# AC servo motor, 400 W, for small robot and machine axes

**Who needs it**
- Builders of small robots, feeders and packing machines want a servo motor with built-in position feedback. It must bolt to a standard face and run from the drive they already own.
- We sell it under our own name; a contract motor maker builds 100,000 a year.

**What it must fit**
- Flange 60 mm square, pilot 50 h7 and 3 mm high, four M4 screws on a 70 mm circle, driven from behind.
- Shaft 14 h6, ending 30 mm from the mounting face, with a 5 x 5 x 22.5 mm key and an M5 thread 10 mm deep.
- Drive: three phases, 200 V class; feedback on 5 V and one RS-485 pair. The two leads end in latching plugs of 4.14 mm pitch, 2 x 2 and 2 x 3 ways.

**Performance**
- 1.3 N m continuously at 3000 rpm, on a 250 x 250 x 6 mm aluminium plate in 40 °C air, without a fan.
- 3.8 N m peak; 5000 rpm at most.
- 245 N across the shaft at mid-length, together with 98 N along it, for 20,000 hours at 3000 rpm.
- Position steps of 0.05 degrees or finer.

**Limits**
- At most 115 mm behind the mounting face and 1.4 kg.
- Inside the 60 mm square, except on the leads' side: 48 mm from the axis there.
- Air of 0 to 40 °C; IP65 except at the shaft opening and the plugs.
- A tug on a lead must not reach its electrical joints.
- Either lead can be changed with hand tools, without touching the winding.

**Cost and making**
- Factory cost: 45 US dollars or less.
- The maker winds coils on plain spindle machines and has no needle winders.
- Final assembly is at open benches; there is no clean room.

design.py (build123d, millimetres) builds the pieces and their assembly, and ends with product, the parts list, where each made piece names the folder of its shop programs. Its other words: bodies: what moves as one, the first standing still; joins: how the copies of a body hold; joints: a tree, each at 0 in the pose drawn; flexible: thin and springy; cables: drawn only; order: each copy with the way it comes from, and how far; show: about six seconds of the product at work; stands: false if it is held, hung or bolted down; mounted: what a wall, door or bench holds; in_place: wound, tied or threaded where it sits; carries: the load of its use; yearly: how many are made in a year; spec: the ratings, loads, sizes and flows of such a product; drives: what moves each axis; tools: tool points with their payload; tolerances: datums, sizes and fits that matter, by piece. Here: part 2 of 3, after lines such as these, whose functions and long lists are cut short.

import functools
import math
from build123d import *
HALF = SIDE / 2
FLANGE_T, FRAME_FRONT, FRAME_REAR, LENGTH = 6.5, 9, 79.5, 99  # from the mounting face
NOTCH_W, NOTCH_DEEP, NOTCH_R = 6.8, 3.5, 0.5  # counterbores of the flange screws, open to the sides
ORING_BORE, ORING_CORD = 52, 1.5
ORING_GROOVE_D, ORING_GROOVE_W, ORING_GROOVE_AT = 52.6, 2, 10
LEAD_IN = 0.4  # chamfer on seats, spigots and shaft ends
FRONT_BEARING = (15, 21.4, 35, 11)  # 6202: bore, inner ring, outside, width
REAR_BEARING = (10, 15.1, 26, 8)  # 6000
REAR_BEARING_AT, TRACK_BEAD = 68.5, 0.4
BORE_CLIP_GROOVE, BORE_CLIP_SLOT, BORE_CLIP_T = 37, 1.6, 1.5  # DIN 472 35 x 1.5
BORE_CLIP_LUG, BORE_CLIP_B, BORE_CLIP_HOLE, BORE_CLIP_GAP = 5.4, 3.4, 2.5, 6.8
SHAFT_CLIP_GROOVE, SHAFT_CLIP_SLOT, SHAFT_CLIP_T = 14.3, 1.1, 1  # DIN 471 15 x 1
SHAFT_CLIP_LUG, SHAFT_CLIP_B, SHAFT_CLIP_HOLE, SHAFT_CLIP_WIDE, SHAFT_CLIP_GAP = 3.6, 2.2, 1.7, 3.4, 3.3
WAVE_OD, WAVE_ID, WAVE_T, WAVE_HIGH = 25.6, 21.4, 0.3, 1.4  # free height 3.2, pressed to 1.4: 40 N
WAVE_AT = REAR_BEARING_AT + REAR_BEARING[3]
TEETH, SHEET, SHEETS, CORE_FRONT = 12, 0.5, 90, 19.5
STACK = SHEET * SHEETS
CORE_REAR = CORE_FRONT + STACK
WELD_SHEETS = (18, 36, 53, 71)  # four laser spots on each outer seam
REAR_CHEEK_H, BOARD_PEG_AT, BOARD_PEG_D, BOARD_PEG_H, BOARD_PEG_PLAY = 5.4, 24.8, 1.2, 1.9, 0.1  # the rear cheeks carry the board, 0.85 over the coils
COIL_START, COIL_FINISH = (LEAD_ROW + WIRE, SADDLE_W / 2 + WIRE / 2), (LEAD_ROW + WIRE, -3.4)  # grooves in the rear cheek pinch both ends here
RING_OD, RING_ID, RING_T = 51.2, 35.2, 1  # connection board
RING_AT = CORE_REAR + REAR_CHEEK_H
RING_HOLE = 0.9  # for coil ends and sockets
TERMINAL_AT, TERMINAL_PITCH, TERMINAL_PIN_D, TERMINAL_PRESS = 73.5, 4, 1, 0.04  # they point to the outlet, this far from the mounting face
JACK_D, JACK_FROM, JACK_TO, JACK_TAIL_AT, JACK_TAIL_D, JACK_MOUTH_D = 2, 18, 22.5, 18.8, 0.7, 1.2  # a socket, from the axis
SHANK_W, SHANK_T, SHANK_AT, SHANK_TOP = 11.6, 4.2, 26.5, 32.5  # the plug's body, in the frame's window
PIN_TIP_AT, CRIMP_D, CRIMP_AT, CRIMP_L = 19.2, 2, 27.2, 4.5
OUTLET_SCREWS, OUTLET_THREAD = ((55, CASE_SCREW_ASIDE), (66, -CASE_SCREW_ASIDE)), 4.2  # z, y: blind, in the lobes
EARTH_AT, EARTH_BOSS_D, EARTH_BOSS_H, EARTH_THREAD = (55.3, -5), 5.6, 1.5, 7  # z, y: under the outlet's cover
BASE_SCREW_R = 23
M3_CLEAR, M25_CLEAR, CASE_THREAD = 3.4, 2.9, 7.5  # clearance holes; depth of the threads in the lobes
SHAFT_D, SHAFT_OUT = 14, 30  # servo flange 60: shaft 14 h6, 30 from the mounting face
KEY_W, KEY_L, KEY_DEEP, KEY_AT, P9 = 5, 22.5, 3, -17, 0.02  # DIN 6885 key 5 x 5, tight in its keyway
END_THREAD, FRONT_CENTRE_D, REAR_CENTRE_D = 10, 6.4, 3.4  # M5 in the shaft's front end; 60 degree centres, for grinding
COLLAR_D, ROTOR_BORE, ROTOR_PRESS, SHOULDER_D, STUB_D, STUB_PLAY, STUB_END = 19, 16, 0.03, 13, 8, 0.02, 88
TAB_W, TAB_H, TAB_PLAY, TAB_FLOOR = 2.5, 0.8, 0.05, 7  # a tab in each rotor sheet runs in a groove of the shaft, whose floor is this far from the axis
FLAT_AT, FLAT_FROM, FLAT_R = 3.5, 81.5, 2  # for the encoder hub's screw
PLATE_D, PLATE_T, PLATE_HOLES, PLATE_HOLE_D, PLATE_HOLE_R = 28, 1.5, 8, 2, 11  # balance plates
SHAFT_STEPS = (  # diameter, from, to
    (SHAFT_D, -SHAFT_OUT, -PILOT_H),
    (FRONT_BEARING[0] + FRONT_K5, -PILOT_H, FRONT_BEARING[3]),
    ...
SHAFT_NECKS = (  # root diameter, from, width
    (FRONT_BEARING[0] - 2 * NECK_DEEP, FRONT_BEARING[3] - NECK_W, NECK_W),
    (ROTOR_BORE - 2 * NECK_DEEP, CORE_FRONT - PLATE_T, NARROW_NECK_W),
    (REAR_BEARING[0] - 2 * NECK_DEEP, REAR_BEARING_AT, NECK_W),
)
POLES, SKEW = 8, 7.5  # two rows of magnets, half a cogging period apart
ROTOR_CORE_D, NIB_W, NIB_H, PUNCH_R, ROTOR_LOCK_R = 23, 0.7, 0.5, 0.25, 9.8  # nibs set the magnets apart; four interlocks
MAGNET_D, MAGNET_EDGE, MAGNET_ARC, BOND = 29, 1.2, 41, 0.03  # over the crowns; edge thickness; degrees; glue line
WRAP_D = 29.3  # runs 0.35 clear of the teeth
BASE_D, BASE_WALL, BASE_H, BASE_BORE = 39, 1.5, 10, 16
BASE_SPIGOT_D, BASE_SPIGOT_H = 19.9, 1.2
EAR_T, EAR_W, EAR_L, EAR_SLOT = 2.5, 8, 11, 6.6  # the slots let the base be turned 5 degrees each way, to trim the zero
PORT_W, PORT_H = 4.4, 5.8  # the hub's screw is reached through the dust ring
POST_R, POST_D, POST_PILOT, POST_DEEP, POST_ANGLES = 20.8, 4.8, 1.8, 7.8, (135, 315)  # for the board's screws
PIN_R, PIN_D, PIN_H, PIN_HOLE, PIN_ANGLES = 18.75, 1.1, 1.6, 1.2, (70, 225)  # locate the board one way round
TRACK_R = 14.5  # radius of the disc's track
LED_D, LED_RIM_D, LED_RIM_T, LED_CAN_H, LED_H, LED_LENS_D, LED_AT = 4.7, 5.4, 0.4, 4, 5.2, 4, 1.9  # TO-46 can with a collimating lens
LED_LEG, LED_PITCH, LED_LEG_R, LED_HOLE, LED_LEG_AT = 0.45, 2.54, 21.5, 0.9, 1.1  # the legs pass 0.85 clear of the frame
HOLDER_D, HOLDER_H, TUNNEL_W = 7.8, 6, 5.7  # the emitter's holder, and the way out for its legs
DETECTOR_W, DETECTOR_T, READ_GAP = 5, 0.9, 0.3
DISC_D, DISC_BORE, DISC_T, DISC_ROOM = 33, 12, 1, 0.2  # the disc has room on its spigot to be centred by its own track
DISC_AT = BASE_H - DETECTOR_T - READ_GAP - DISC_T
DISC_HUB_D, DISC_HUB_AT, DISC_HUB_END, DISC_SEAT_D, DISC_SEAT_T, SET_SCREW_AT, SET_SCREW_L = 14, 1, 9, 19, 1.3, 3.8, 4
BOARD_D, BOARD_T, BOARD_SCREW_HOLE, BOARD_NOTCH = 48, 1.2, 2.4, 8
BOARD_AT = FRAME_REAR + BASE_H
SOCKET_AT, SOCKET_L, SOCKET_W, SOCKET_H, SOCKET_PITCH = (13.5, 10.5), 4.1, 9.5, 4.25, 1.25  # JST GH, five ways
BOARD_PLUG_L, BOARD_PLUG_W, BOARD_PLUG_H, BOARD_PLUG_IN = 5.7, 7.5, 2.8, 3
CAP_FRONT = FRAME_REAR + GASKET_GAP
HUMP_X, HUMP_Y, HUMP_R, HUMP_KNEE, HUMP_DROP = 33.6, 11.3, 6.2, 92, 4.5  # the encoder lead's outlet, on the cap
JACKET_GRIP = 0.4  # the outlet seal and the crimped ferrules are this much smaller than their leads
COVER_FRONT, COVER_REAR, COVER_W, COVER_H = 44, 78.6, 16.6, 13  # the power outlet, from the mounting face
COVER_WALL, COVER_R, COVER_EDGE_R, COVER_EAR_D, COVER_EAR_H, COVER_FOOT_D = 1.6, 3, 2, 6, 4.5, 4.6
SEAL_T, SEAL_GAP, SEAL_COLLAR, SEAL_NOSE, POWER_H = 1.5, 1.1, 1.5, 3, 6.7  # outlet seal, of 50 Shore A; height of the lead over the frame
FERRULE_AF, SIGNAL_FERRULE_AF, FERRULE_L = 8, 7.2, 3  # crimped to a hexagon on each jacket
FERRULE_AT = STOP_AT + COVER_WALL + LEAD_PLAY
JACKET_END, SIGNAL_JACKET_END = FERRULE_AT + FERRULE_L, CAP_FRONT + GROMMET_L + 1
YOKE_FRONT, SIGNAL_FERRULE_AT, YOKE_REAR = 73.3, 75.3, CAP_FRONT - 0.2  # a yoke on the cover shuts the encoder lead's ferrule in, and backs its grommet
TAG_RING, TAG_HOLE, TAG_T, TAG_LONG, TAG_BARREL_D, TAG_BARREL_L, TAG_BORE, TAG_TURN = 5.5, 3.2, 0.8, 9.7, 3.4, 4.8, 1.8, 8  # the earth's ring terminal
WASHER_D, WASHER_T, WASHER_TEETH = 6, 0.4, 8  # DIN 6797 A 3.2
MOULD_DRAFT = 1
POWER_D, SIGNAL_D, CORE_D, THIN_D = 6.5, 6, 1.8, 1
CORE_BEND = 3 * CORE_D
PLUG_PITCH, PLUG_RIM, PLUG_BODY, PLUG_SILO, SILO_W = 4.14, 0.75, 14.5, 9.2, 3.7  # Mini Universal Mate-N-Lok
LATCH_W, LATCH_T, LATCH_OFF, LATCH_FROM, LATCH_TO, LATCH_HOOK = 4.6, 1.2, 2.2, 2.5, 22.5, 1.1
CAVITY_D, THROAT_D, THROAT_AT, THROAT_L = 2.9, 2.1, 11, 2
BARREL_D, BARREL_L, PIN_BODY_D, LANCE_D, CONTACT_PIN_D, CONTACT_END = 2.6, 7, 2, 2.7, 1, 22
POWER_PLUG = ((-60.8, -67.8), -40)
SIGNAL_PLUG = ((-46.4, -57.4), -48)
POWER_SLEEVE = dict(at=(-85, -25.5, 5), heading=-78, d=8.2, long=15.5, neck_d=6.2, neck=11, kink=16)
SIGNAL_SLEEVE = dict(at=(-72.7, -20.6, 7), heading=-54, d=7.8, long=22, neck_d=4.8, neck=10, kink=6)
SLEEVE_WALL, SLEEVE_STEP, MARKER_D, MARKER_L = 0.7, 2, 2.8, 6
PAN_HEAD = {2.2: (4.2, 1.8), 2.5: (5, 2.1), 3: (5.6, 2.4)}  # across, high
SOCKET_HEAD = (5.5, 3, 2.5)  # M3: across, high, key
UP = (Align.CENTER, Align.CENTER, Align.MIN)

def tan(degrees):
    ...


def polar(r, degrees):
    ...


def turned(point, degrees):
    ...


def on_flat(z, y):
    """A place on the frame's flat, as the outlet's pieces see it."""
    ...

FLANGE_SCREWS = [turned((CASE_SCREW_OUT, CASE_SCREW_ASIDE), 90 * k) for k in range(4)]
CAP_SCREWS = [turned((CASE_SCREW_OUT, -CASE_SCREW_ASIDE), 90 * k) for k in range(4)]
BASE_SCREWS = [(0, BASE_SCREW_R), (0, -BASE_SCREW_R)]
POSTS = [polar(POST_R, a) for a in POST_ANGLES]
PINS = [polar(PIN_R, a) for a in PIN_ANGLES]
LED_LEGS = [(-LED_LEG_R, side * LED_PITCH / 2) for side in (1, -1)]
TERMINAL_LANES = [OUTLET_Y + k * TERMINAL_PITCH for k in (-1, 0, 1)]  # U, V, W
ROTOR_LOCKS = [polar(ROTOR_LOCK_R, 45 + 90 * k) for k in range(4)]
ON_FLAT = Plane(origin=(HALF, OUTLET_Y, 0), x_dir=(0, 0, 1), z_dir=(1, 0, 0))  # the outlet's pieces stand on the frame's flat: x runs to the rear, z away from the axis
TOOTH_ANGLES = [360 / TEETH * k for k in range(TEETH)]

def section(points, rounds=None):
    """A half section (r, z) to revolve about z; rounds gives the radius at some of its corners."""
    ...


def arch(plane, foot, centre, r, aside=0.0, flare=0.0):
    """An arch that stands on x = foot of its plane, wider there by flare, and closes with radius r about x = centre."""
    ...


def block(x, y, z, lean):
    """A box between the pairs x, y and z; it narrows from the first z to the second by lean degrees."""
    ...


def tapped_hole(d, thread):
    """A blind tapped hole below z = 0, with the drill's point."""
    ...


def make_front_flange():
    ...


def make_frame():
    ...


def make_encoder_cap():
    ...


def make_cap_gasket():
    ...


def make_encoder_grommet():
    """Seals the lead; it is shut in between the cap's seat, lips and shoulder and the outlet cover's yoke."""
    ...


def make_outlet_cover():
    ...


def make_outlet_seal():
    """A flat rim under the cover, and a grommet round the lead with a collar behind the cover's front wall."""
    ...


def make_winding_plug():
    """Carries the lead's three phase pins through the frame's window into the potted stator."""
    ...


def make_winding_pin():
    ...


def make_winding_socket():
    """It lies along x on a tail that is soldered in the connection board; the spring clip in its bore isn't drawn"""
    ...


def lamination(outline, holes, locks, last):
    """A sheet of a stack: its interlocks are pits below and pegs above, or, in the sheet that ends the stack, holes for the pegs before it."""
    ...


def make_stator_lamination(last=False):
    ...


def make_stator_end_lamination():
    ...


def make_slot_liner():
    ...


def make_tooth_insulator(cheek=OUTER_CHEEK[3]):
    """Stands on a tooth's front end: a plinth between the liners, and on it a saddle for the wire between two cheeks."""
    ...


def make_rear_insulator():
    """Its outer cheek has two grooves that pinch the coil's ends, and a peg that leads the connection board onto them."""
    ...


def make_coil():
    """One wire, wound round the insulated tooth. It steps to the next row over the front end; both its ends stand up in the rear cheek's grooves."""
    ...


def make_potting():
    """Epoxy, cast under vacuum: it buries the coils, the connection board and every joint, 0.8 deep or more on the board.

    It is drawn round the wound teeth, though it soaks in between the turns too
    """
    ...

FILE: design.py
def make_connection_board():
    with BuildPart() as board:
        with BuildSketch():
            Circle(RING_OD / 2)
            Circle(RING_ID / 2, mode=Mode.SUBTRACT)
            with Locations(*[turned(p, a) for a in TOOTH_ANGLES for p in (COIL_START, COIL_FINISH)], *[(JACK_TAIL_AT, y) for y in TERMINAL_LANES]):
                Circle(RING_HOLE / 2, mode=Mode.SUBTRACT)
            with PolarLocations(BOARD_PEG_AT + BOARD_PEG_D, TEETH):  # notches for the insulators' pegs
                SlotCenterToCenter(2 * BOARD_PEG_D, BOARD_PEG_D + 2 * BOARD_PEG_PLAY, mode=Mode.SUBTRACT)
        extrude(amount=RING_T)
    return board.part


# ================================================================ rotor
def shaft_outline(steps=SHAFT_STEPS):
    """Corners (r, z) from the front end to the rear; each step has a lead-in, and a small step is all lead-in."""
    points, radii = [], [0, *[d / 2 for d, _, _ in steps], 0]
    for (_, start, end), before, r, after in zip(steps, radii, radii[1:], radii[2:]):
        first, last = (r - other if r - other < 2 * LEAD_IN else LEAD_IN for other in (before, after))
        points += [(r - first, start), (r, start + first)] if before < r else [(r, start)]
        points += [(r, end - last), (r - last, end)] if after < r else [(r, end)]
    return [p for p, q in zip(points, [*points[1:], (0, 0)]) if math.dist(p, q) > 0.001]


def make_shaft():
    with BuildPart() as shaft:
        revolve(section([(0, -SHAFT_OUT), *shaft_outline(), (0, STUB_END)]), Axis.Z)
        for root, start, wide in (*SHAFT_NECKS, (SHAFT_CLIP_GROOVE, -SHAFT_CLIP_SLOT, SHAFT_CLIP_SLOT)):
            revolve(section([(root / 2, start), (COLLAR_D, start), (COLLAR_D, start + wide), (root / 2, start + wide)]), Axis.Z, mode=Mode.SUBTRACT)
        with BuildSketch(Plane.XZ.offset(KEY_DEEP - SHAFT_D / 2)):
            with Locations((0, KEY_AT)):
                SlotOverall(KEY_L, KEY_W - P9, rotation=90)
        extrude(amount=-KEY_W, mode=Mode.SUBTRACT)
        with BuildSketch(Plane.XZ.offset(-TAB_FLOOR)):  # the groove for the rotor sheets' tabs, open to the rear
            with Locations((0, CORE_FRONT + (STACK + 2 * PLATE_T) / 2)):
                SlotCenterToCenter(STACK + 2 * PLATE_T, TAB_W, rotation=90)
        extrude(amount=-KEY_W, mode=Mode.SUBTRACT)
        with BuildSketch(Plane.XZ):
            with Locations((FLAT_AT, FLAT_FROM - FLAT_R)):
                RectangleRounded(STUB_D, 2 * STUB_D, FLAT_R, align=Align.MIN)
        extrude(amount=STUB_D / 2, both=True, mode=Mode.SUBTRACT)
        front = Location((0, 0, -SHAFT_OUT), (180, 0, 0))
        with Locations(front):
            add(tapped_hole(5, END_THREAD), mode=Mode.SUBTRACT)
        for end, d in ((front, FRONT_CENTRE_D), (Location((0, 0, STUB_END)), REAR_CENTRE_D)):
            with Locations(end):
                Cone(0, d / 2, d / 2 / tan(30), align=(Align.CENTER, Align.CENTER, Align.MAX), mode=Mode.SUBTRACT)
    return shaft.part


def make_key():
    with BuildPart() as key:
        with BuildSketch():
            SlotOverall(KEY_L, KEY_W)
        extrude(amount=KEY_W)
        chamfer(key.faces().filter_by(Axis.Z).edges(), 0.3)
    return key.part


def rotor_outline():
    """The tab stands half the skew off a pole, so that the second stack, turned over, is skewed against the first."""
    with BuildSketch() as outline:
        Circle(ROTOR_CORE_D / 2)
        with PolarLocations(ROTOR_CORE_D / 2, POLES, 180 / POLES):
            RectangleRounded(2 * NIB_H, NIB_W, PUNCH_R)
        Circle(ROTOR_BORE / 2, mode=Mode.SUBTRACT)
        with PolarLocations(ROTOR_BORE / 2, 1, 90 + SKEW / 2):
            RectangleRounded(2 * TAB_H, TAB_W - TAB_PLAY, PUNCH_R)
    return outline.sketch


def make_rotor_lamination(last=False):
    return lamination(rotor_outline(), [], ROTOR_LOCKS, last)


def make_rotor_end_lamination():
    return make_rotor_lamination(last=True)


def make_magnet():
    """A loaf, thick in the middle, so that the field is nearly a sine."""
    inner, edge = ROTOR_CORE_D / 2 + BOND, MAGNET_ARC / 2
    with BuildPart() as magnet:
        with BuildSketch():
            with BuildLine():
                ThreePointArc(polar(inner + MAGNET_EDGE, -edge), (MAGNET_D / 2, 0), polar(inner + MAGNET_EDGE, edge))
                Line(polar(inner + MAGNET_EDGE, edge), polar(inner, edge))
                ThreePointArc(polar(inner, edge), (inner, 0), polar(inner, -edge))
                Line(polar(inner, -edge), polar(inner + MAGNET_EDGE, -edge))
            make_face()
        extrude(amount=STACK / 2, dir=(0, 0, 1))
    return magnet.part


def make_rotor_wrap():
    with BuildPart() as wrap:
        Cylinder(WRAP_D / 2, STACK, align=UP)
        Hole(MAGNET_D / 2 + BOND)
    return wrap.part


def make_balance_plate():
    with BuildPart() as plate:
        Cylinder(PLATE_D / 2, PLATE_T, align=UP)
        Hole(ROTOR_BORE / 2)
        with PolarLocations(PLATE_HOLE_R, PLATE_HOLES):
            Hole(PLATE_HOLE_D / 2)  # filled with putty, or drilled out, to balance the rotor
    return plate.part


# ================================================================ encoder
def led_tunnel():
    """Under the base: room for the emitter's rim, and the way of its legs out through the wall."""
    with BuildPart() as tunnel:
        loft([arch(Plane.XY.offset(z), -BASE_D, -TRACK_R, r) for z, r in ((0, TUNNEL_W / 2 + 0.1), (LED_AT + LED_RIM_T, TUNNEL_W / 2))], ruled=True)
    return tunnel.part


def screw_port():
    return block((BASE_D / 2 - 2 * BASE_WALL, BASE_D / 2 + BASE_WALL), (-PORT_W / 2, PORT_W / 2), (0, PORT_H), 3 * MOULD_DRAFT)


def make_encoder_base():
    r, lean = BASE_D / 2, BASE_H * tan(MOULD_DRAFT)
    with BuildPart() as base:
        # floor, dust ring and spigot
        revolve(section([(BASE_BORE / 2, -BASE_SPIGOT_H), (BASE_SPIGOT_D / 2 - LEAD_IN, -BASE_SPIGOT_H), (BASE_SPIGOT_D / 2, LEAD_IN - BASE_SPIGOT_H), (BASE_SPIGOT_D / 2, 0),
                         (r + lean, 0), (r, BASE_H), (r - BASE_WALL, BASE_H), (r - BASE_WALL - lean, BASE_WALL), (BASE_BORE / 2 + 0.1, BASE_WALL)], {7: 0.5}), Axis.Z)
        for side in (0, 180):
            with BuildSketch(Plane(origin=(0, 0, 0), x_dir=(*polar(1, 90 + side), 0))):
                with Locations((BASE_SCREW_R - 0.5, 0)):
                    RectangleRounded(EAR_W, EAR_L, 1)
            extrude(amount=EAR_T, taper=MOULD_DRAFT)
        with BuildSketch():
            with Locations(*BASE_SCREWS):
                SlotOverall(EAR_SLOT, M25_CLEAR)
        extrude(amount=EAR_T, mode=Mode.SUBTRACT)
        with Locations(*POSTS):
            Cone(POST_D / 2 + lean, POST_D / 2, BASE_H, align=UP)
        with Locations(*[(*p, BASE_H - POST_DEEP) for p in POSTS]):
            Cone(POST_PILOT / 2 - 0.07, POST_PILOT / 2, POST_DEEP, align=UP, mode=Mode.SUBTRACT)
        with Locations(*[(*p, BASE_H) for p in PINS]):
            Cone(PIN_D / 2, PIN_D / 2 - 0.05, PIN_H, align=UP)
        # the emitter's holder, run into the ring
        loft([arch(Plane.XY.offset(z), 0.9 - r, -TRACK_R, d / 2) for z, d in ((0, HOLDER_D + 0.2), (HOLDER_H, HOLDER_D))], ruled=True)
        add(led_tunnel(), mode=Mode.SUBTRACT)
        add(screw_port(), mode=Mode.SUBTRACT)
        with Locations((-TRACK_R, 0, 0)):
            Cone(LED_D / 2 + 0.01, LED_D / 2 + 0.07, HOLDER_H, align=UP, mode=Mode.SUBTRACT)
    return base.part


def make_encoder_hub():
    """It slides on the shaft's stub to set the gap, and its screw then locks it on the flat."""
    bore, r, seat, spigot, lead = STUB_D / 2, DISC_HUB_D / 2, DISC_SEAT_D / 2, DISC_BORE / 2 - DISC_ROOM, LEAD_IN
    with BuildPart() as hub:
        revolve(section([(bore, DISC_HUB_AT + lead), (bore + lead, DISC_HUB_AT), (r - lead, DISC_HUB_AT), (r, DISC_HUB_AT + lead), (r, DISC_AT - DISC_SEAT_T), (seat, DISC_AT - DISC_SEAT_T),
                         (seat, DISC_AT), (spigot, DISC_AT), (spigot, DISC_HUB_END - lead), (spigot - lead, DISC_HUB_END), (bore, DISC_HUB_END)]), Axis.Z)
        with Locations(Location((r, 0, SET_SCREW_AT), (0, 90, 0))):
            Hole(3 / 2, r)
    return hub.part


def make_code_disc():
    with BuildPart() as disc:
        Cylinder(DISC_D / 2, DISC_T, align=UP)
        Hole(DISC_BORE / 2)
    return disc.part


def make_emitter():
    """An infrared point source behind a collimating lens, in a metal can; its legs are formed to pass under the dust ring and up to the board."""
    reach, low = LED_LEG_R - TRACK_R, LED_LEG_AT - LED_AT
    with BuildPart() as led:
        Cylinder(LED_D / 2, LED_CAN_H, align=UP)
        with BuildSketch(Plane.XZ):
            with BuildLine():
                Polyline((0, LED_H), (0, LED_CAN_H), (LED_LENS_D / 2, LED_CAN_H))
                TangentArc((0, LED_H), (LED_LENS_D / 2, LED_CAN_H), tangent=(1, 0))
            make_face()
        revolve(axis=Axis.Z)
        Cylinder(LED_RIM_D / 2, LED_RIM_T, align=UP)
        for _, y in LED_LEGS:
            with BuildSketch(Plane.XZ.offset(-y)):
                with BuildLine():
                    FilletPolyline((0, 0.5), (0, low), (-reach, low), (-reach, BASE_H + BOARD_T + 1 - LED_AT), radius=0.8 * LED_LEG)
                trace(line_width=LED_LEG)
            extrude(amount=LED_LEG / 2, both=True)
    return led.part


def make_detector():
    with BuildPart() as chip:
        Box(DETECTOR_W, DETECTOR_W, DETECTOR_T, align=UP)
    return chip.part


def make_encoder_board():
    with BuildPart() as board:
        with BuildSketch():
            Circle(BOARD_D / 2)
            with Locations(*BASE_SCREWS):
                Circle(BOARD_NOTCH / 2, mode=Mode.SUBTRACT)  # the base's screws are reached here, while the zero is trimmed
            for places, d in ((POSTS, BOARD_SCREW_HOLE), (PINS, PIN_HOLE), (LED_LEGS, LED_HOLE)):
                with Locations(*places):
                    Circle(d / 2, mode=Mode.SUBTRACT)
        extrude(amount=BOARD_T)
    return board.part


def make_board_socket():
    with BuildPart() as socket:
        Box(SOCKET_L, SOCKET_W, SOCKET_H, align=UP)
        with Locations((SOCKET_L / 2, 0, SOCKET_H / 2)):
            Box(2 * BOARD_PLUG_IN, BOARD_PLUG_W, BOARD_PLUG_H, mode=Mode.SUBTRACT)
    return socket.part


def make_board_plug():
    with BuildPart() as plug:
        Box(BOARD_PLUG_L, BOARD_PLUG_W, BOARD_PLUG_H, align=(Align.MIN, Align.CENTER, Align.CENTER))
        with BuildSketch(Plane.YZ.offset(BOARD_PLUG_L)):
            with GridLocations(SOCKET_PITCH, 0, 5, 1):
                Rectangle(THIN_D, THIN_D)
        extrude(amount=-2, mode=Mode.SUBTRACT)
    return plug.part


# ================================================================ plugs and sleeves of the leads
def plug_ways(columns):
    return [((i - (columns - 1) / 2) * PLUG_PITCH, row * PLUG_PITCH / 2) for row in (1, -1) for i in range(columns)]


def plug_width(columns):
    return columns * PLUG_PITCH + 2 * PLUG_RIM


def latching_plug(columns):
    """Two rows of ways along x, each in a silo of its own, and a rocking latch on top."""
    top = plug_width(2) / 2
    arm = top + LATCH_OFF
    with BuildPart() as plug:
        Box(PLUG_BODY, plug_width(columns), 2 * top, align=(Align.MIN, Align.CENTER, Align.CENTER))
        fillet(plug.edges().filter_by(Axis.X), 0.5)
        with BuildSketch(Plane.YZ.offset(PLUG_BODY)):
            with Locations(*plug_ways(columns)):
                RectangleRounded(SILO_W, SILO_W, 0.9)
            with Locations(plug_ways(columns)[0]):
                Rectangle(SILO_W, SILO_W)  # the square silo keys the plug
        extrude(amount=PLUG_SILO)
        with BuildSketch(Plane.XZ):
            Polygon((LATCH_FROM, arm), (PLUG_BODY - 5, arm), (PLUG_BODY - 5, top), (PLUG_BODY - 3, top), (PLUG_BODY - 3, arm), (LATCH_TO - 3, arm - 0.6), (LATCH_TO - 3, arm - 0.6 - LATCH_HOOK),
                    (LATCH_TO, arm - 0.3), (LATCH_TO, arm + 0.4), (PLUG_BODY - 3, arm + LATCH_T), (LATCH_FROM + 3, arm + LATCH_T), (LATCH_FROM, arm + LATCH_T + 0.6), align=None)
        extrude(amount=LATCH_W / 2, both=True)
        for start, end, d in ((0, THROAT_AT, CAVITY_D), (THROAT_AT, THROAT_AT + THROAT_L, THROAT_D), (THROAT_AT + THROAT_L, PLUG_BODY + PLUG_SILO, CAVITY_D)):
            with BuildSketch(Plane.YZ.offset(start)):
                with Locations(*plug_ways(columns)):
                    Circle(d / 2)
            extrude(amount=end - start, mode=Mode.SUBTRACT)
    return plug.part


def make_power_plug():
    return latching_plug(2)


def make_encoder_plug():
    return latching_plug(3)


def make_pin_contact():
    """Crimp barrel, lances that catch behind the housing's throat, and pin. It is rolled from thin strip, with a barrel to suit each wire"""
    back, past = THROAT_AT - BARREL_L, THROAT_AT + THROAT_L
    with BuildPart() as contact:
        revolve(section([(0, back + 3), (CORE_D / 2, back + 3), (CORE_D / 2, back), (BARREL_D / 2, back), (BARREL_D / 2, THROAT_AT), (PIN_BODY_D / 2, THROAT_AT), (PIN_BODY_D / 2, past),
                         (LANCE_D / 2, past), (CONTACT_PIN_D / 2, past + 3), (CONTACT_PIN_D / 2, CONTACT_END - 0.5), (0.2, CONTACT_END), (0, CONTACT_END)]), Axis.Z)
    return contact.part


def sleeve_stations(long, neck, kink, **_):
    """Planes along a sleeve: its start, the jacket's end, the start of the neck, its end."""
    way = Vector(*polar(1, kink), 0)
    return [Plane(origin=at, x_dir=(0, 0, 1), z_dir=to) for at, to in (((0, 0, 0), (1, 0, 0)), ((long, 0, 0), (1, 0, 0)), (Vector(long, 0, 0) + way * SLEEVE_STEP, way), (Vector(long, 0, 0) + way * neck, way))]


def shrunk_sleeve(sizes):
    with BuildPart() as sleeve:
        for wall, mode in ((0, Mode.ADD), (SLEEVE_WALL, Mode.SUBTRACT)):
            for plane, d in zip(sleeve_stations(**sizes), (sizes["d"], sizes["d"], sizes["neck_d"], sizes["neck_d"])):
                with BuildSketch(plane):
                    Circle(d / 2 - wall)
            loft(ruled=True, mode=mode)
    return sleeve.part


def make_power_sleeve():
    return shrunk_sleeve(POWER_SLEEVE)


def make_encoder_sleeve():
    return shrunk_sleeve(SIGNAL_SLEEVE)


def make_wire_marker():
    with BuildPart() as tube:
        Cylinder(MARKER_D / 2, MARKER_L)
        Hole(CORE_D / 2 + 0.05)
    return tube.part


def crimped_ferrule(across_flats, lead):
    """A short tube along x, crimped to a hexagon that bites into the lead's jacket."""
    with BuildPart() as tube:
        with BuildSketch(Plane.YZ):
            RegularPolygon(across_flats / 2, 6, major_radius=False)
            Circle((lead - JACKET_GRIP) / 2, mode=Mode.SUBTRACT)
        extrude(amount=FERRULE_L)
    return tube.part


def make_ferrule():
    return crimped_ferrule(FERRULE_AF, POWER_D)


def make_encoder_ferrule():
    return crimped_ferrule(SIGNAL_FERRULE_AF, SIGNAL_D)


# ================================================================ standard parts
def make_bearing_ring(sizes, outer):
    bore, between, outside, width = sizes
    with BuildPart() as ring:
        Cylinder((outside if outer else between) / 2, width, align=UP)
        Hole((between if outer else bore) / 2)
        chamfer(ring.edges().filter_by(GeomType.CIRCLE), 0.3)
        revolve(section([(between / 2, width / 2 - TRACK_BEAD), (between / 2 + TRACK_BEAD, width / 2), (between / 2, width / 2 + TRACK_BEAD)]), Axis.Z, mode=Mode.SUBTRACT if outer else Mode.ADD)
    return ring.part


def make_bore_circlip():
    outer = BORE_CLIP_GROOVE / 2
    reach, aside = outer - BORE_CLIP_LUG + BORE_CLIP_HOLE, BORE_CLIP_GAP / 2 + BORE_CLIP_HOLE
    turn = math.asin(aside / reach)
    with BuildPart() as ring:
        with BuildSketch() as flat:
            Circle(outer + BORE_CLIP_B)
            with Locations((0, -0.2 * BORE_CLIP_B)):
                Circle(outer - 0.8 * BORE_CLIP_B, mode=Mode.SUBTRACT)  # off centre: the ring thins towards its lugs
            with Locations(Location((0, 0, 0), (0, 0, math.degrees(turn)))):
                with Locations((-BORE_CLIP_GAP / 4, -outer)):
                    Rectangle(2 * BORE_CLIP_HOLE + BORE_CLIP_GAP / 2, 2 * BORE_CLIP_LUG)
            mirror(about=Plane.YZ)
            Circle(outer, mode=Mode.INTERSECT)
            Rectangle(BORE_CLIP_GAP, 2 * outer, align=(Align.CENTER, Align.MAX), mode=Mode.SUBTRACT)
            fillet(flat.vertices(), 0.2 * BORE_CLIP_B)
            with Locations(*[(side * aside, -reach * math.cos(turn)) for side in (-1, 1)]):
                Circle(BORE_CLIP_HOLE / 2, mode=Mode.SUBTRACT)
        extrude(amount=BORE_CLIP_T)
    return ring.part


def make_shaft_circlip():
    inner, aside = SHAFT_CLIP_GROOVE / 2, SHAFT_CLIP_GAP / 2 + SHAFT_CLIP_WIDE / 2
    down = math.sqrt((inner + SHAFT_CLIP_LUG - SHAFT_CLIP_HOLE) ** 2 - aside**2)
    with BuildPart() as ring:
        with BuildSketch() as flat:
            with Locations((0, 0.2 * SHAFT_CLIP_B)):
                Circle(inner + 0.8 * SHAFT_CLIP_B)
            with Locations((-aside, -0.6 * inner), (aside, -0.6 * inner)):
                Rectangle(SHAFT_CLIP_WIDE, inner + SHAFT_CLIP_LUG, align=(Align.CENTER, Align.MAX))
            Circle(inner + SHAFT_CLIP_LUG, mode=Mode.INTERSECT)
            Circle(inner, mode=Mode.SUBTRACT)
            Rectangle(SHAFT_CLIP_GAP, inner + 2 * SHAFT_CLIP_LUG, align=(Align.CENTER, Align.MAX), mode=Mode.SUBTRACT)
            fillet(flat.vertices(), 0.15 * SHAFT_CLIP_B)
            with Locations((-aside, -down), (aside, -down)):
                Circle(SHAFT_CLIP_HOLE / 2, mode=Mode.SUBTRACT)
        extrude(amount=SHAFT_CLIP_T)
    return ring.part


def make_wave_washer():
    wave = (WAVE_HIGH - WAVE_T) / 2
    rims = [Edge.make_spline([(*polar(d / 2, a), wave + polar(wave, 3 * a)[0]) for a in range(0, 360, 10)], periodic=True) for d in (WAVE_ID, WAVE_OD)]
    with BuildPart() as washer:
        extrude(Face.make_surface_from_curves(*rims), amount=WAVE_T, dir=(0, 0, 1))
    return washer.part


def make_o_ring():
    with BuildPart() as ring:
        Torus((ORING_BORE + ORING_CORD) / 2, ORING_CORD / 2)
    return ring.part


def make_earth_tag():
    with BuildPart() as tag:
        with BuildSketch():
            Circle(TAG_RING / 2)
            Rectangle(TAG_LONG - TAG_BARREL_L + 1, TAG_BARREL_D - 1, align=(Align.MIN, Align.CENTER))
            Circle(TAG_HOLE / 2, mode=Mode.SUBTRACT)
        extrude(amount=TAG_T)
        with Locations(Location((TAG_LONG - TAG_BARREL_L, 0, TAG_BARREL_D / 2), (0, 90, 0))):
            Cylinder(TAG_BARREL_D / 2, TAG_BARREL_L, align=UP)
            Cylinder(TAG_BORE / 2, TAG_BARREL_L, align=UP, mode=Mode.SUBTRACT)
    return tag.part


def make_toothed_washer():
    """Drawn with its teeth pressed flat."""
    with BuildPart() as washer:
        with BuildSketch():
            Circle(WASHER_D / 2)
            Circle(TAG_HOLE / 2, mode=Mode.SUBTRACT)
            with PolarLocations(WASHER_D / 2, WASHER_TEETH):
                Rectangle(3 * WASHER_T, 2 * WASHER_T, mode=Mode.SUBTRACT)
        extrude(amount=WASHER_T)
    return washer.part


def make_set_screw(length, d=3, key=1.5):
    with BuildPart() as screw:
        revolve(section([(0, -length), (0.38 * d, -length), (d / 2, 0.12 * d - length), (d / 2, 0), (0, 0)]), Axis.Z)
        with BuildSketch():
            RegularPolygon(key / 2, 6, major_radius=False)
        extrude(amount=-key, mode=Mode.SUBTRACT)
    return screw.part


def make_pan_screw(d, length, pointed=False):
    across_head, high = PAN_HEAD[d]
    tip = (0.2, 0.8 * d) if pointed else (0.38 * d, 0.12 * d)
    with BuildPart() as screw:
        revolve(section([(0, -length), (tip[0], -length), (d / 2, tip[1] - length), (d / 2, 0), (across_head / 2, 0), (across_head / 2, high), (0, high)], {5: 0.55 * high}), Axis.Z)
        with BuildSketch(Plane.XY.offset(high)):
            Rectangle(d, 0.22 * d)
            Rectangle(0.22 * d, d)
        extrude(amount=-0.6 * high, mode=Mode.SUBTRACT)
    return screw.part


def make_socket_screw(length, d=3):
    across_head, high, key = SOCKET_HEAD
    with BuildPart() as screw:
        revolve(section([(0, -length), (0.38 * d, -length), (d / 2, 0.12 * d - length), (d / 2, 0), (across_head / 2, 0), (across_head / 2, high), (0, high)], {5: 0.3}), Axis.Z)
        with BuildSketch(Plane.XY.offset(high)):
            RegularPolygon(key / 2, 6, major_radius=False)
        extrude(amount=-0.55 * high, mode=Mode.SUBTRACT)
    return screw.part


# ================================================================ places: the motor lies on a flat, with its shaft to -x and its outlets to +y
MOTOR = Plane(origin=(0, 0, HALF), x_dir=(0, 1, 0), z_dir=(1, 0, 0)).location
OUTLET = MOTOR * ON_FLAT.location
EARTH_TAG = OUTLET * Pos(*on_flat(*EARTH_AT), EARTH_BOSS_H) * Rot(0, 0, TAG_TURN)
TOOTH = [MOTOR * Rot(0, 0, a) * Pos(0, 0, CORE_FRONT) for a in TOOTH_ANGLES]
OTHER_END = Pos(0, 0, STACK) * Rot(180, 0, 0)
ROW = [MOTOR * Pos(0, 0, z) * Rot(0, over, 0) * Rot(0, 0, -SKEW / 2) for z, over in ((CORE_FRONT, 0), (CORE_REAR, 180))]
ENCODER = MOTOR * Pos(0, 0, FRAME_REAR)
SOCKET = MOTOR * Pos(*SOCKET_AT, BOARD_AT + BOARD_T)
BOARD_PLUG = SOCKET * Pos(SOCKET_L / 2 - BOARD_PLUG_IN, 0, SOCKET_H / 2)
POWER_END = Pos(*POWER_PLUG[0], plug_width(2) / 2) * Rot(0, 0, POWER_PLUG[1])
SIGNAL_END = Pos(*SIGNAL_PLUG[0], plug_width(3) / 2) * Rot(0, 0, SIGNAL_PLUG[1]) * Rot(-90, 0, 0)
POWER_NECK, SIGNAL_NECK = (Pos(*s["at"]) * Rot(0, 0, s["heading"]) for s in (POWER_SLEEVE, SIGNAL_SLEEVE))
POWER_WAYS, SIGNAL_WAYS = plug_ways(2), plug_ways(3)[:2] + plug_ways(3)[3:]  # the encoder plug's third way is spare
CONTACTS = [plug * Pos(0, *way) * Rot(0, 90, 0) for plug, ways in ((POWER_END, POWER_WAYS), (SIGNAL_END, SIGNAL_WAYS)) for way in ways]
MARKER = Pos(-70.8, -54.3, 6.6) * Rot(0, 0, -34) * Rot(0, 90, 0)

if __name__ == "__main__":
    stator_sheet, rotor_sheet, liner, insulator, coil = make_stator_lamination(), make_rotor_lamination(), make_slot_liner(), make_tooth_insulator(), make_coil()
    magnet, plate, contact, winding_pin, winding_socket = make_magnet(), make_balance_plate(), make_pin_contact(), make_winding_pin(), make_winding_socket()
    stator_end, rotor_end, rear_insulator = make_stator_end_lamination(), make_rotor_end_lamination(), make_rear_insulator()
    flange_screw, cap_screw = make_socket_screw(12), make_pan_screw(3, 25)
    base_screw, outlet_screw, board_screw = make_pan_screw(2.5, 6), make_pan_screw(2.5, 8), make_pan_screw(2.2, 8, pointed=True)
    assembly = Compound(children=[
        MOTOR * make_frame(),  # Frame-1
        MOTOR * make_front_flange(),  # Front flange-1
        MOTOR * Pos(0, 0, ORING_GROOVE_AT + ORING_GROOVE_W / 2) * make_o_ring(),  # Flange O-ring-1
        *[MOTOR * Pos(*p, NOTCH_DEEP) * Rot(180, 0, 0) * flange_screw for p in FLANGE_SCREWS],  # Flange screw, thread lock
        *[tooth * Pos(0, 0, i * SHEET) * stator_sheet for tooth in TOOTH for i in range(SHEETS - 1)],  # Stator lamination
        *[tooth * Pos(0, 0, STACK - SHEET) * stator_end for tooth in TOOTH],  # Stator end lamination
        *[tooth * side * liner for tooth in TOOTH for side in (Pos(), OTHER_END)],  # Slot liner
        *[tooth * Rot(180, 0, 0) * insulator for tooth in TOOTH],  # Tooth insulator
        *[tooth * Pos(0, 0, STACK) * rear_insulator for tooth in TOOTH],  # Rear insulator
        *[tooth * coil for tooth in TOOTH],  # Stator coil
        MOTOR * make_potting(),  # Potting resin-1
        MOTOR * Pos(0, 0, RING_AT) * make_connection_board(),  # Connection board-1
        *[MOTOR * Pos(0, y, TERMINAL_AT) * winding_socket for y in TERMINAL_LANES],  # Winding socket
        MOTOR * make_shaft(),  # Shaft-1
        MOTOR * Pos(0, SHAFT_D / 2 - KEY_DEEP, KEY_AT) * Rot(-90, 0, 90) * make_key(),  # Parallel key-1
        *[row * Pos(0, 0, i * SHEET) * rotor_sheet for row in ROW for i in range(SHEETS // 2 - 1)],  # Rotor lamination
        *[row * Pos(0, 0, STACK / 2 - SHEET) * rotor_end for row in ROW],  # Rotor end lamination
        *[row * Rot(0, 0, 360 / POLES * k) * magnet for row in ROW for k in range(POLES)],  # Rotor magnet
        ROW[0] * make_rotor_wrap(),  # Rotor wrap-1
        *[MOTOR * Pos(0, 0, z) * plate for z in (CORE_FRONT - PLATE_T, CORE_REAR)],  # Balance plate

        MOTOR * make_bearing_ring(FRONT_BEARING, outer=False),  # Front bearing inner ring-1
        MOTOR * make_bearing_ring(FRONT_BEARING, outer=True),  # Front bearing outer ring-1
        MOTOR * Pos(0, 0, REAR_BEARING_AT) * make_bearing_ring(REAR_BEARING, outer=False),  # Rear bearing inner ring-1
        MOTOR * Pos(0, 0, REAR_BEARING_AT) * make_bearing_ring(REAR_BEARING, outer=True),  # Rear bearing outer ring-1
        MOTOR * Pos(0, 0, FRONT_BEARING[3]) * make_bore_circlip(),  # Bore circlip-1
        MOTOR * Pos(0, 0, -SHAFT_CLIP_T) * make_shaft_circlip(),  # Shaft circlip-1
        MOTOR * Pos(0, 0, WAVE_AT) * make_wave_washer(),  # Wave washer-1
        ENCODER * make_encoder_base(),  # Encoder base-1
        *[ENCODER * Pos(*p, EAR_T) * base_screw for p in BASE_SCREWS],  # Base screw, thread lock
        ENCODER * Pos(-TRACK_R, 0, LED_AT) * make_emitter(),  # Encoder emitter-1
        ENCODER * make_encoder_hub(),  # Encoder hub-1
        ENCODER * Pos(0, 0, DISC_AT) * make_code_disc(),  # Encoder disc-1
        ENCODER * Pos(FLAT_AT + SET_SCREW_L, 0, SET_SCREW_AT) * Rot(0, 90, 0) * make_set_screw(SET_SCREW_L),  # Hub screw, thread lock-1
        MOTOR * Pos(0, 0, BOARD_AT) * make_encoder_board(),  # Encoder board-1
        MOTOR * Pos(-TRACK_R, 0, BOARD_AT - DETECTOR_T) * make_detector(),  # Encoder detector-1
        SOCKET * make_board_socket(),  # Board socket-1
        BOARD_PLUG * make_board_plug(),  # Board plug-1
        *[MOTOR * Pos(*p, BOARD_AT + BOARD_T) * board_screw for p in POSTS],  # Board screw
        ENCODER * make_cap_gasket(),  # Cap gasket-1
        MOTOR * make_encoder_cap(),  # Encoder cap-1
        MOTOR * Pos(HUMP_X, HUMP_Y, CAP_FRONT) * make_encoder_grommet(),  # Encoder grommet-1
        *[MOTOR * Pos(*p, LENGTH) * cap_screw for p in CAP_SCREWS],  # Cap screw, thread lock
        EARTH_TAG * make_earth_tag(),  # Earth tag-1
        EARTH_TAG * Pos(0, 0, TAG_T) * make_toothed_washer(),  # Earth washer-1
        EARTH_TAG * Pos(0, 0, TAG_T + WASHER_T) * make_pan_screw(3, 5),  # Earth screw, thread lock-1
        OUTLET * make_outlet_seal(),  # Outlet seal-1
        OUTLET * Pos(FERRULE_AT, 0, POWER_H) * make_ferrule(),  # Jacket ferrule-1
        OUTLET * Pos(*on_flat(SIGNAL_FERRULE_AT, HUMP_Y), HUMP_X - HALF) * make_encoder_ferrule(),  # Encoder ferrule-1
        OUTLET * Pos(TERMINAL_AT, 0) * make_winding_plug(),  # Winding plug-1
        *[OUTLET * Pos(*on_flat(TERMINAL_AT, y), -HALF) * winding_pin for y in TERMINAL_LANES],  # Winding pin
        OUTLET * make_outlet_cover(),  # Outlet cover-1
        *[OUTLET * Pos(*on_flat(*p), COVER_EAR_H) * outlet_screw for p in OUTLET_SCREWS],  # Outlet screw, thread lock
        POWER_END * make_power_plug(),  # Power plug-1
        SIGNAL_END * make_encoder_plug(),  # Encoder plug-1
        *[place * contact for place in CONTACTS],  # Pin contact
        POWER_NECK * make_power_sleeve(),  # Power lead sleeve-1
        SIGNAL_NECK * make_encoder_sleeve(),  # Encoder lead sleeve-1
        MARKER * make_wire_marker(),  # Wire marker tag-1
    ])


# ================================================================ cables
def via(place, point, way=None):
    """A point that a cable passes, and its heading there, both given in a piece's place."""
    at = (place * Pos(*point)).position
    heading = [list((place * Pos(*(Vector(point) + Vector(way).normalized()))).position - at)] if way else []
    return ["stator", list(at), *heading]


def on_table(points):
    """A free run through the middle ones of these points; each heads from the point before it to the next."""
    return [via(Pos(), b, Vector(c) - Vector(a)) for a, b, c in zip(points, points[1:], points[2:])]


def in_sleeve(place, sizes, station, aside=(0, 0)):
    return via(place * sleeve_stations(**sizes)[station].location, (*aside, 0), (0, 0, 1))


POWER_RUN = [(41, 36.7, 28.5), (20, 40.5, 26), (0, 44.5, 22.5), (-22, 46, 18), (-42, 47, 14), (-56, 45, 10.5), (-67, 39.5, 8), (-76, 31, 6), (-82.5, 20.5, 5), (-87, 6, 5), (-87, -12, 5), POWER_SLEEVE["at"]]
SIGNAL_RUN = [(73, 41, 42), (48, 42, 40), (25, 42, 36), (0, 42, 32), (-22, 41.5, 27), (-42, 38.5, 20), (-55, 34, 15), (-65, 27, 12), (-72.5, 17.5, 10), (-77.5, 4, 8.5), (-77, -10, 7.5), SIGNAL_SLEEVE["at"]]
JACKET_CORES = [polar(0.75 * CORE_D, 90 * k) for k in range(4)]  # U, V, W and earth at the jacket's end in the outlet, aside and high: the phases pass over the earth's screw
POWER_CORES = (("red", (0, -1.2)), ("white", (1.2, 0)), ("black", (-1.2, 0)), ("green", (0, 1.2)))  # U, V, W, earth, and their places in the sleeve
SIGNAL_CORES = (("white", (0.3, -1)), ("black", (1, 0)), ("light blue", (0.3, 1)), ("violet", (-0.9, 0.6)), ("grey", (-0.9, -0.6)))  # 5 V, 0 V, data pair, shield

jackets = [
    {"d": POWER_D, "finish": "black rubber", "through": [via(OUTLET, (x, 0, POWER_H), (-1, 0, 0)) for x in (JACKET_END, COVER_FRONT - SEAL_NOSE)] + on_table(POWER_RUN) + [in_sleeve(POWER_NECK, POWER_SLEEVE, k) for k in (0, 1)]},
    {"d": SIGNAL_D, "finish": "black rubber", "through": [via(MOTOR, (HUMP_X, HUMP_Y, z), (0, 0, -1)) for z in (SIGNAL_JACKET_END, YOKE_FRONT)] + on_table(SIGNAL_RUN) + [in_sleeve(SIGNAL_NECK, SIGNAL_SLEEVE, k) for k in (0, 1)]},
]
phase_wires = [
    {"d": CORE_D, "finish": f"{colour} plastic", "through": [via(OUTLET, (JACKET_END, y, POWER_H + z), (1, 0, 0)), via(OUTLET, (*on_flat(TERMINAL_AT - CORE_BEND, lane), SHANK_TOP - HALF + CORE_BEND), (1, 0, 0)),
                                                            *[via(OUTLET, (*on_flat(TERMINAL_AT, lane), x - HALF), (0, 0, -1)) for x in (SHANK_TOP, CRIMP_AT + CRIMP_L)]]}
    for (colour, _), (y, z), lane in zip(POWER_CORES, JACKET_CORES, TERMINAL_LANES)
]
# The earth is the longest core: it runs down the outlet, turns under the phases and comes back to its terminal, with 20 to spare.
EARTH_TURN = (EARTH_AT[0] + TAG_LONG, COVER_WALL + CORE_D / 2 + 0.1 - COVER_W / 2, EARTH_BOSS_H + TAG_BARREL_D / 2)
earth_wire = {"d": CORE_D, "finish": "green plastic", "through": [
    via(OUTLET, (JACKET_END, JACKET_CORES[3][0], POWER_H + JACKET_CORES[3][1]), (1, 0, 0)), via(OUTLET, EARTH_TURN, (1, 0, 0)), via(OUTLET, Vector(EARTH_TURN) + (CORE_BEND, CORE_BEND, 0), (0, 1, 0)),
    *[via(EARTH_TAG, (x, 0, TAG_BARREL_D / 2), (-1, 0, 0)) for x in (TAG_LONG, TAG_LONG - TAG_BARREL_L)]]}
signal_wires = [
    {"d": THIN_D, "finish": f"{colour} plastic", "through": [via(MOTOR, (HUMP_X - 0.7 * (-1) ** k, HUMP_Y + (k - 2) * 0.9, SIGNAL_JACKET_END), (0, 0, 1)), via(BOARD_PLUG, (BOARD_PLUG_L + 7, HUMP_Y - SOCKET_AT[1] + (k - 2) * THIN_D, 0), (-1, 0, 0)),
                                                            via(BOARD_PLUG, (BOARD_PLUG_L - 2, (k - 2) * SOCKET_PITCH, 0), (-1, 0, 0))]}
    for k, (colour, _) in enumerate(SIGNAL_CORES)
]
tails = [
    {"d": d, "finish": f"{colour} plastic", "through": [in_sleeve(neck, sleeve, 1, aside), in_sleeve(neck, sleeve, 3, aside), *([via(MARKER, (0, 0, 0), (0, 0, 1))] if (d, colour) == (CORE_D, "white") else []),
                                                       via(plug, (0, *way), (1, 0, 0)), via(plug, (THROAT_AT - BARREL_L + 3, *way), (1, 0, 0))]}
    for d, neck, sleeve, plug, cores, ways in ((CORE_D, POWER_NECK, POWER_SLEEVE, POWER_END, POWER_CORES, POWER_WAYS), (THIN_D, SIGNAL_NECK, SIGNAL_SLEEVE, SIGNAL_END, SIGNAL_CORES, SIGNAL_WAYS))
    for (colour, aside), way in zip(cores, ways)
]


# ================================================================ product
def copies(piece, count):
    return [f"{piece}-{k + 1}" for k in range(count)]


def stack(piece, k, count):
    """The sheets of the stack k, the one that ends it last."""
    return [f"{piece} lamination-{k * (count - 1) + i}" for i in range(1, count)] + [f"{piece} end lamination-{k + 1}"]


def put(what, way, travel):
    """A step of the assembly; way is in the motor's frame."""
    return {"put": [what] if isinstance(what, str) else what, "from": [way[2], way[0], way[1]], "travel": travel}


REAR, FRONT, OUTSIDE = (0, 0, 1), (0, 0, -1), (1, 0, 0)
TOOTH_STACKS, ROTOR_STACKS = [stack("Stator", k, SHEETS) for k in range(TEETH)], [stack("Rotor", k, SHEETS // 2) for k in range(2)]
ROTOR_SHEETS, MAGNETS, COILS = sum(ROTOR_STACKS, []), copies("Rotor magnet", 2 * POLES), copies("Stator coil", TEETH)
LINERS, INSULATORS, PLUG_PINS = copies("Slot liner", 2 * TEETH), copies("Tooth insulator", TEETH) + copies("Rear insulator", TEETH), copies("Pin contact", len(CONTACTS))
WINDING_SOCKETS, WINDING_PINS = copies("Winding socket", 3), copies("Winding pin", 3)
MAGNET_ANGLES = [side * (360 / POLES * k - SKEW / 2) + 90 * (1 - side) for side in (1, -1) for k in range(POLES)]
BEARINGS = ["Front bearing inner ring-1", "Front bearing outer ring-1"], ["Rear bearing inner ring-1", "Rear bearing outer ring-1"]
ROTOR = ["Shaft-1", "Parallel key-1", *ROTOR_SHEETS, *MAGNETS, "Rotor wrap-1", *copies("Balance plate", 2), BEARINGS[0][0], BEARINGS[1][0], "Shaft circlip-1",
         "Encoder hub-1", "Encoder disc-1", "Hub screw, thread lock-1"]


def stacked(name, sheets, way):
    """The die stacks and interlocks the sheets as it blanks them; the line gets whole stacks."""
    return {"group": name, "steps": [{"put": [sheets[0]]}, *[put(sheet, way, 1) for sheet in sheets[1:]]]}


def wound_tooth(k):
    return {"group": f"tooth {k + 1}", "steps": [
        {"put": [f"@tooth stack {k + 1}"]},
        put(LINERS[2 * k], (*polar(1, TOOTH_ANGLES[k] + 90), 0), 10), put(LINERS[2 * k + 1], (*polar(1, TOOTH_ANGLES[k] - 90), 0), 10),
        put(INSULATORS[k], FRONT, 5), put(INSULATORS[TEETH + k], REAR, 5), {"put": [COILS[k]], "in_place": "wound"}]}


def pinned_plug(name, plug, pins):
    return [{"group": name[:-2], "steps": [{"put": [name]}, {"put": pins, "from": via(plug, (0, 0, 0), (-1, 0, 0))[2], "travel": 25}]}, put(f"@{name[:-2]}", (0, 1, 0), 20)]


product = {
    "name": "AC servo motor, 400 W, 60 mm flange",
    "yearly": 100000,
    "pieces": {
        "Frame": {"folder": "frame", "material": "aluminium A380", "finish": "aluminium"},
        "Front flange": {"folder": "front_flange", "material": "aluminium A380", "finish": "aluminium"},
        "Stator lamination": {"folder": "stator_lamination", "material": "electrical steel M400-50A", "finish": "steel"},
        "Stator end lamination": {"folder": "stator_end_lamination", "material": "electrical steel M400-50A", "finish": "steel"},
        "Slot liner": {"folder": "slot_liner", "material": "PET", "finish": "white plastic"},
        "Tooth insulator": {"folder": "tooth_insulator", "material": "PBT-GF30 V0", "finish": "black plastic"},
        "Rear insulator": {"folder": "rear_insulator", "material": "PBT-GF30 V0", "finish": "black plastic"},
        "Winding plug": {"folder": "winding_plug", "material": "PBT-GF30 V0", "finish": "black plastic"},
        "Connection board": {"folder": "connection_board", "material": "FR4", "finish": "green plastic"},
        "Shaft": {"folder": "shaft", "material": "steel C45", "finish": "steel"},
        "Rotor lamination": {"folder": "rotor_lamination", "material": "electrical steel M400-50A", "finish": "steel"},
        "Rotor end lamination": {"folder": "rotor_end_lamination", "material": "electrical steel M400-50A", "finish": "steel"},
        "Balance plate": {"folder": "balance_plate", "material": "brass C260", "finish": "brass"},
        "Encoder base": {"folder": "encoder_base", "material": "PBT-GF30", "finish": "black plastic"},
        "Encoder hub": {"folder": "encoder_hub", "material": "aluminium 6061-T6", "finish": "aluminium"},
        "Encoder board": {"folder": "encoder_board", "material": "FR4", "finish": "green plastic"},
        "Encoder cap": {"folder": "encoder_cap", "material": "PBT-GF30 V0", "finish": "black plastic"},
        "Cap gasket": {"folder": "cap_gasket", "material": "rubber NBR", "finish": "black rubber"},
        "Encoder grommet": {"folder": "encoder_grommet", "material": "rubber NBR", "finish": "black rubber"},
        "Outlet cover": {"folder": "outlet_cover", "material": "PBT-GF30 V0", "finish": "black plastic"},
        "Outlet seal": {"folder": "outlet_seal", "material": "rubber NBR", "finish": "black rubber"},
        "Stator coil": {"bought": "enamelled copper winding wire 0.56 (0.61 overall), class 180, 6.8 m, wound on the tooth in 60 turns", "material": "copper", "finish": "copper", "grams": 15, "flexible": True},
        "Potting resin": {"bought": "two-part epoxy potting resin, class F", "material": "epoxy resin", "finish": "clear", "grams": 20},
        "Rotor magnet": {"bought": "sintered NdFeB arc magnet N45UH, 3 x 8.9 x 22.5, nickel plated", "material": "NdFeB", "finish": "nickel", "grams": 3.7},
        "Rotor wrap": {"bought": "glass-fibre banding tape 0.12, epoxy impregnated", "material": "glass fibre", "finish": "#d8c98a plastic", "grams": 1},
        "Front bearing inner ring": {"bought": "deep groove ball bearing 6202 2RZ C3, 15 x 35 x 11", "material": "bearing steel 100Cr6", "finish": "steel", "grams": 15},
        "Front bearing outer ring": {"bought": "deep groove ball bearing 6202 2RZ C3, 15 x 35 x 11", "material": "bearing steel 100Cr6", "finish": "steel", "grams": 30},
        "Rear bearing inner ring": {"bought": "deep groove ball bearing 6000 2RZ C3, 10 x 26 x 8", "material": "bearing steel 100Cr6", "finish": "steel", "grams": 6},
        "Rear bearing outer ring": {"bought": "deep groove ball bearing 6000 2RZ C3, 10 x 26 x 8", "material": "bearing steel 100Cr6", "finish": "steel", "grams": 13},
        "Bore circlip": {"bought": "bore circlip DIN 472 35 x 1.5, groove 37 x 1.6", "material": "spring steel", "finish": "blackened spring steel", "grams": 3.3, "flexible": True},
        "Shaft circlip": {"bought": "shaft circlip DIN 471 15 x 1, groove 14.3 x 1.1", "material": "spring steel", "finish": "blackened spring steel", "grams": 0.7, "flexible": True},
        "Wave washer": {"bought": "wave spring washer for bearing 6000, 25.6 x 21.4 x 0.3, 40 N", "material": "spring steel", "finish": "bright steel", "grams": 0.4, "flexible": True},
        "Parallel key": {"bought": "parallel key DIN6885 A 5 x 5 x 22.5, steel C45", "material": "steel C45", "finish": "bright steel", "grams": 4.2},
        "Flange O-ring": {"bought": "ORING 52x1.5", "material": "rubber NBR"},
        "Encoder disc": {"bought": "glass code disc 33 x 12 x 1, 2500 lines, index and 8-pole commutation tracks", "material": "glass", "finish": "clear", "grams": 1.9},
        "Encoder emitter": {"bought": "infrared LED for encoders, point source with collimating lens, parallel within 1 deg, TO-46, 850 nm, 20 mA, 125 C, legs formed", "material": "glass and nickel alloy", "finish": "nickel", "grams": 0.4},
        "Encoder detector": {"bought": "six-channel phased-array photo sensor with a reticle on its window and LED control, optical QFN-32, 5 V, 120 C", "material": "epoxy", "finish": "black plastic", "grams": 0.1},
        "Board socket": {"bought": "JST GH socket SM05B-GHS-TB, 5 ways, 1 A, 105 C", "material": "PA9T", "finish": "#efe9d8 plastic", "grams": 0.2},
        "Board plug": {"bought": "JST GH plug GHR-05V-S with contacts, 5 ways, 1 A, 105 C", "material": "PBT", "finish": "white plastic", "grams": 0.1},
        "Power plug": {"bought": "Mini Universal Mate-N-Lok plug housing 172167-1, 4 ways, 600 V 9 A", "material": "PA66", "finish": "#f3e6b0 plastic", "grams": 1.6},
        "Encoder plug": {"bought": "Mini Universal Mate-N-Lok plug housing 172168-1, 6 ways", "material": "PA66", "finish": "#f3e6b0 plastic", "grams": 2.2},
        "Pin contact": {"bought": "Mini Universal Mate-N-Lok crimp pin terminal with spring lances, 9 A", "material": "brass, tinned", "finish": "tinned", "grams": 0.2, "flexible": True},
        "Power lead sleeve": {"bought": "heat-shrink sleeve 9.5 x 27", "material": "polyolefin", "finish": "black rubber", "grams": 0.5},
        "Encoder lead sleeve": {"bought": "heat-shrink sleeve 9.5 x 32", "material": "polyolefin", "finish": "black rubber", "grams": 0.5},
        "Wire marker tag": {"bought": "wire marker sleeve 2.8 x 6", "material": "PVC", "finish": "#f5b820 plastic", "grams": 0.03},
        "Jacket ferrule": {"bought": "crimp ferrule, 3 long, for a 6.5 cable, as strain relief", "material": "brass, tinned", "finish": "tinned", "grams": 0.6},
        "Encoder ferrule": {"bought": "crimp ferrule, 3 long, for a 6 cable, as strain relief", "material": "brass, tinned", "finish": "tinned", "grams": 0.5},
        "Winding socket": {"bought": "right-angle pin receptacle terminal with spring clip and solder tail, for a 1.0 pin, 8 A, 125 C", "material": "brass, gold plated", "finish": "brass", "grams": 0.1},
        "Winding pin": {"bought": "turned crimp pin terminal 1.0 for 0.75 mm2, barbed shank, 8 A", "material": "brass, gold plated", "finish": "brass", "grams": 0.15},
        "Earth tag": {"bought": "bare crimp ring terminal M3, 0.5 to 1.5 mm2", "material": "copper, tinned", "finish": "tinned", "grams": 0.4},
        "Earth washer": {"bought": "toothed lock washer DIN 6797 A 3.2, captive on its screw", "material": "spring steel", "finish": "zinc steel", "grams": 0.05},
        "Flange screw, thread lock": {"bought": "ISO4762 M3x12"},
        "Hub screw, thread lock": {"bought": "ISO4026 M3x4"},
        "Cap screw, thread lock": {"bought": "ISO7045 M3x25"},
        "Earth screw, thread lock": {"bought": "ISO7045 M3x5"},
        "Base screw, thread lock": {"bought": "ISO7045 M2.5x6"},
        "Outlet screw, thread lock": {"bought": "ISO7045 M2.5x8", "finish": "blackened steel"},
        "Board screw": {"bought": "TAPPING 2.2x8"},
    },
    "bodies": {"stator": ["Frame-1"], "rotor": ROTOR},
    "joins": [
        *[[a, b, "press"] for sheets in TOOTH_STACKS + ROTOR_STACKS for a, b in zip(sheets, sheets[1:])],  # interlocks
        *[[TOOTH_STACKS[k][i], TOOTH_STACKS[(k + 1) % TEETH][i], "weld"] for k in range(TEETH) for i in WELD_SHEETS],  # laser spots, outside only
        *[[sheets[i], "Frame-1", "glue"] for sheets in TOOTH_STACKS for i in WELD_SHEETS],
        *[[name, "Potting resin-1", "glue"] for name in ("Connection board-1", *COILS, *LINERS, *INSULATORS, *[sheets[0] for sheets in TOOTH_STACKS])],
        *[[name, "Connection board-1", "solder"] for name in COILS + WINDING_SOCKETS],
        *[[name, "Winding plug-1", "press"] for name in WINDING_PINS],
        *[[name, "Shaft-1", "press"] for name in (*ROTOR_SHEETS, *copies("Balance plate", 2), BEARINGS[0][0], BEARINGS[1][0], "Parallel key-1")],
        *[[name, f"Balance plate-{k // POLES + 1}", "glue"] for k, name in enumerate(MAGNETS)],  # the bond that carries the torque is to the core's sheets, between their nibs
        *[[name, "Rotor wrap-1", "glue"] for name in MAGNETS],
        [BEARINGS[0][1], "Front flange-1", "glue"],  # retaining compound
        ["Encoder disc-1", "Encoder hub-1", "glue"],
        ["Encoder emitter-1", "Encoder base-1", "glue"],
        *[[name, "Encoder board-1", "solder"] for name in ("Encoder emitter-1", "Encoder detector-1", "Board socket-1")],
        ["Board plug-1", "Board socket-1", "press"],  # it locks with a latch of its own
        *[[name, "Power plug-1" if k < len(POWER_WAYS) else "Encoder plug-1", "snap"] for k, name in enumerate(PLUG_PINS)],
    ],
    "joints": [{"name": "shaft", "type": "hinge", "on": "stator", "moves": "rotor", "at": [0, 0, HALF], "axis": [1, 0, 0]}],
    "drives": [{"joint": "shaft", "by": [COILS[0], MAGNETS[0]], "rated": 1.3, "peak": 3.8, "speed": 30000, "brake": False}],  # 5000 rpm at most; the rated torque up to 3000
    "tools": [{"on": "Shaft-1", "at": [-SHAFT_OUT / 2, 0, HALF], "payload_kg": 25}],  # 245 N across the shaft
    "carries": [{"on": ["Shaft-1"], "newtons": 245}],
    # Supplies, both from the separate servo drive, which also holds the overload trip, the dynamic brake and the stop circuit:
    #   three phases, 200 V class, 2.6 A rated and 7.7 A peak: power plug 1 U red, 2 V white, 3 W black, 0.75 mm2 -> winding plug and sockets -> connection board -> coils in star;
    #   earth: power plug 4, green -> ring terminal under its own screw on the frame;
    #   5 V, under 0.2 A: encoder plug, white and black -> encoder board -> emitter, detector, controller and line driver;
    #   position: encoder board -> RS-485 pair, light blue and violet, with its shield -> the drive's encoder input.
    "cables": [*jackets, *phase_wires, earth_wire, *signal_wires, *tails],
    "order": [
        *[stacked(f"tooth stack {k + 1}", sheets, REAR) for k, sheets in enumerate(TOOTH_STACKS)],
        *[stacked(f"rotor stack {k + 1}", sheets, way) for k, (sheets, way) in enumerate(zip(ROTOR_STACKS, (REAR, FRONT)))],
        *[wound_tooth(k) for k in range(TEETH)],
        {"group": "connection board", "steps": [{"put": ["Connection board-1"]}, put(WINDING_SOCKETS, REAR, 5)]},  # soldered and trimmed before it meets the coils
        {"group": "wound stator", "steps": [{"put": ["@tooth 1"]}, *[put(f"@tooth {k + 1}", REAR, 60) for k in range(1, TEETH)], put("@connection board", REAR, 5),
                                            {"put": ["Potting resin-1"], "in_place": "poured"}]},
        {"group": "flange", "steps": [{"put": ["Front flange-1"]}, put(BEARINGS[0], REAR, 20), put("Bore circlip-1", REAR, 10), put("Flange O-ring-1", REAR, 10)]},
        {"group": "rotor", "steps": [
            {"put": ["Shaft-1"]}, put("Balance plate-1", REAR, 75), put("@rotor stack 1", REAR, 75), put("@rotor stack 2", REAR, 50), put("Balance plate-2", REAR, 25),
            *[put(name, (*polar(1, angle), 0), 10) for name, angle in zip(MAGNETS, MAGNET_ANGLES)], {"put": ["Rotor wrap-1"], "in_place": "wound"},
            put(BEARINGS[1], REAR, 25), put("@flange", FRONT, 50), put("Shaft circlip-1", FRONT, 35)]},
        {"group": "winding plug", "steps": [{"put": ["Winding plug-1"]}, put(WINDING_PINS, OUTSIDE, 25)]},
        {"group": "earth screw", "steps": [{"put": ["Earth screw, thread lock-1"]}, put("Earth washer-1", (-1, 0, 0), 10)]},
        {"group": "encoder base", "steps": [{"put": ["Encoder base-1"]}, put("Encoder emitter-1", FRONT, 15)]},
        {"group": "encoder board", "steps": [{"put": ["Encoder board-1"]}, put("Encoder detector-1", FRONT, 5), put("Board socket-1", REAR, 5)]},
        {"put": ["Frame-1"]},
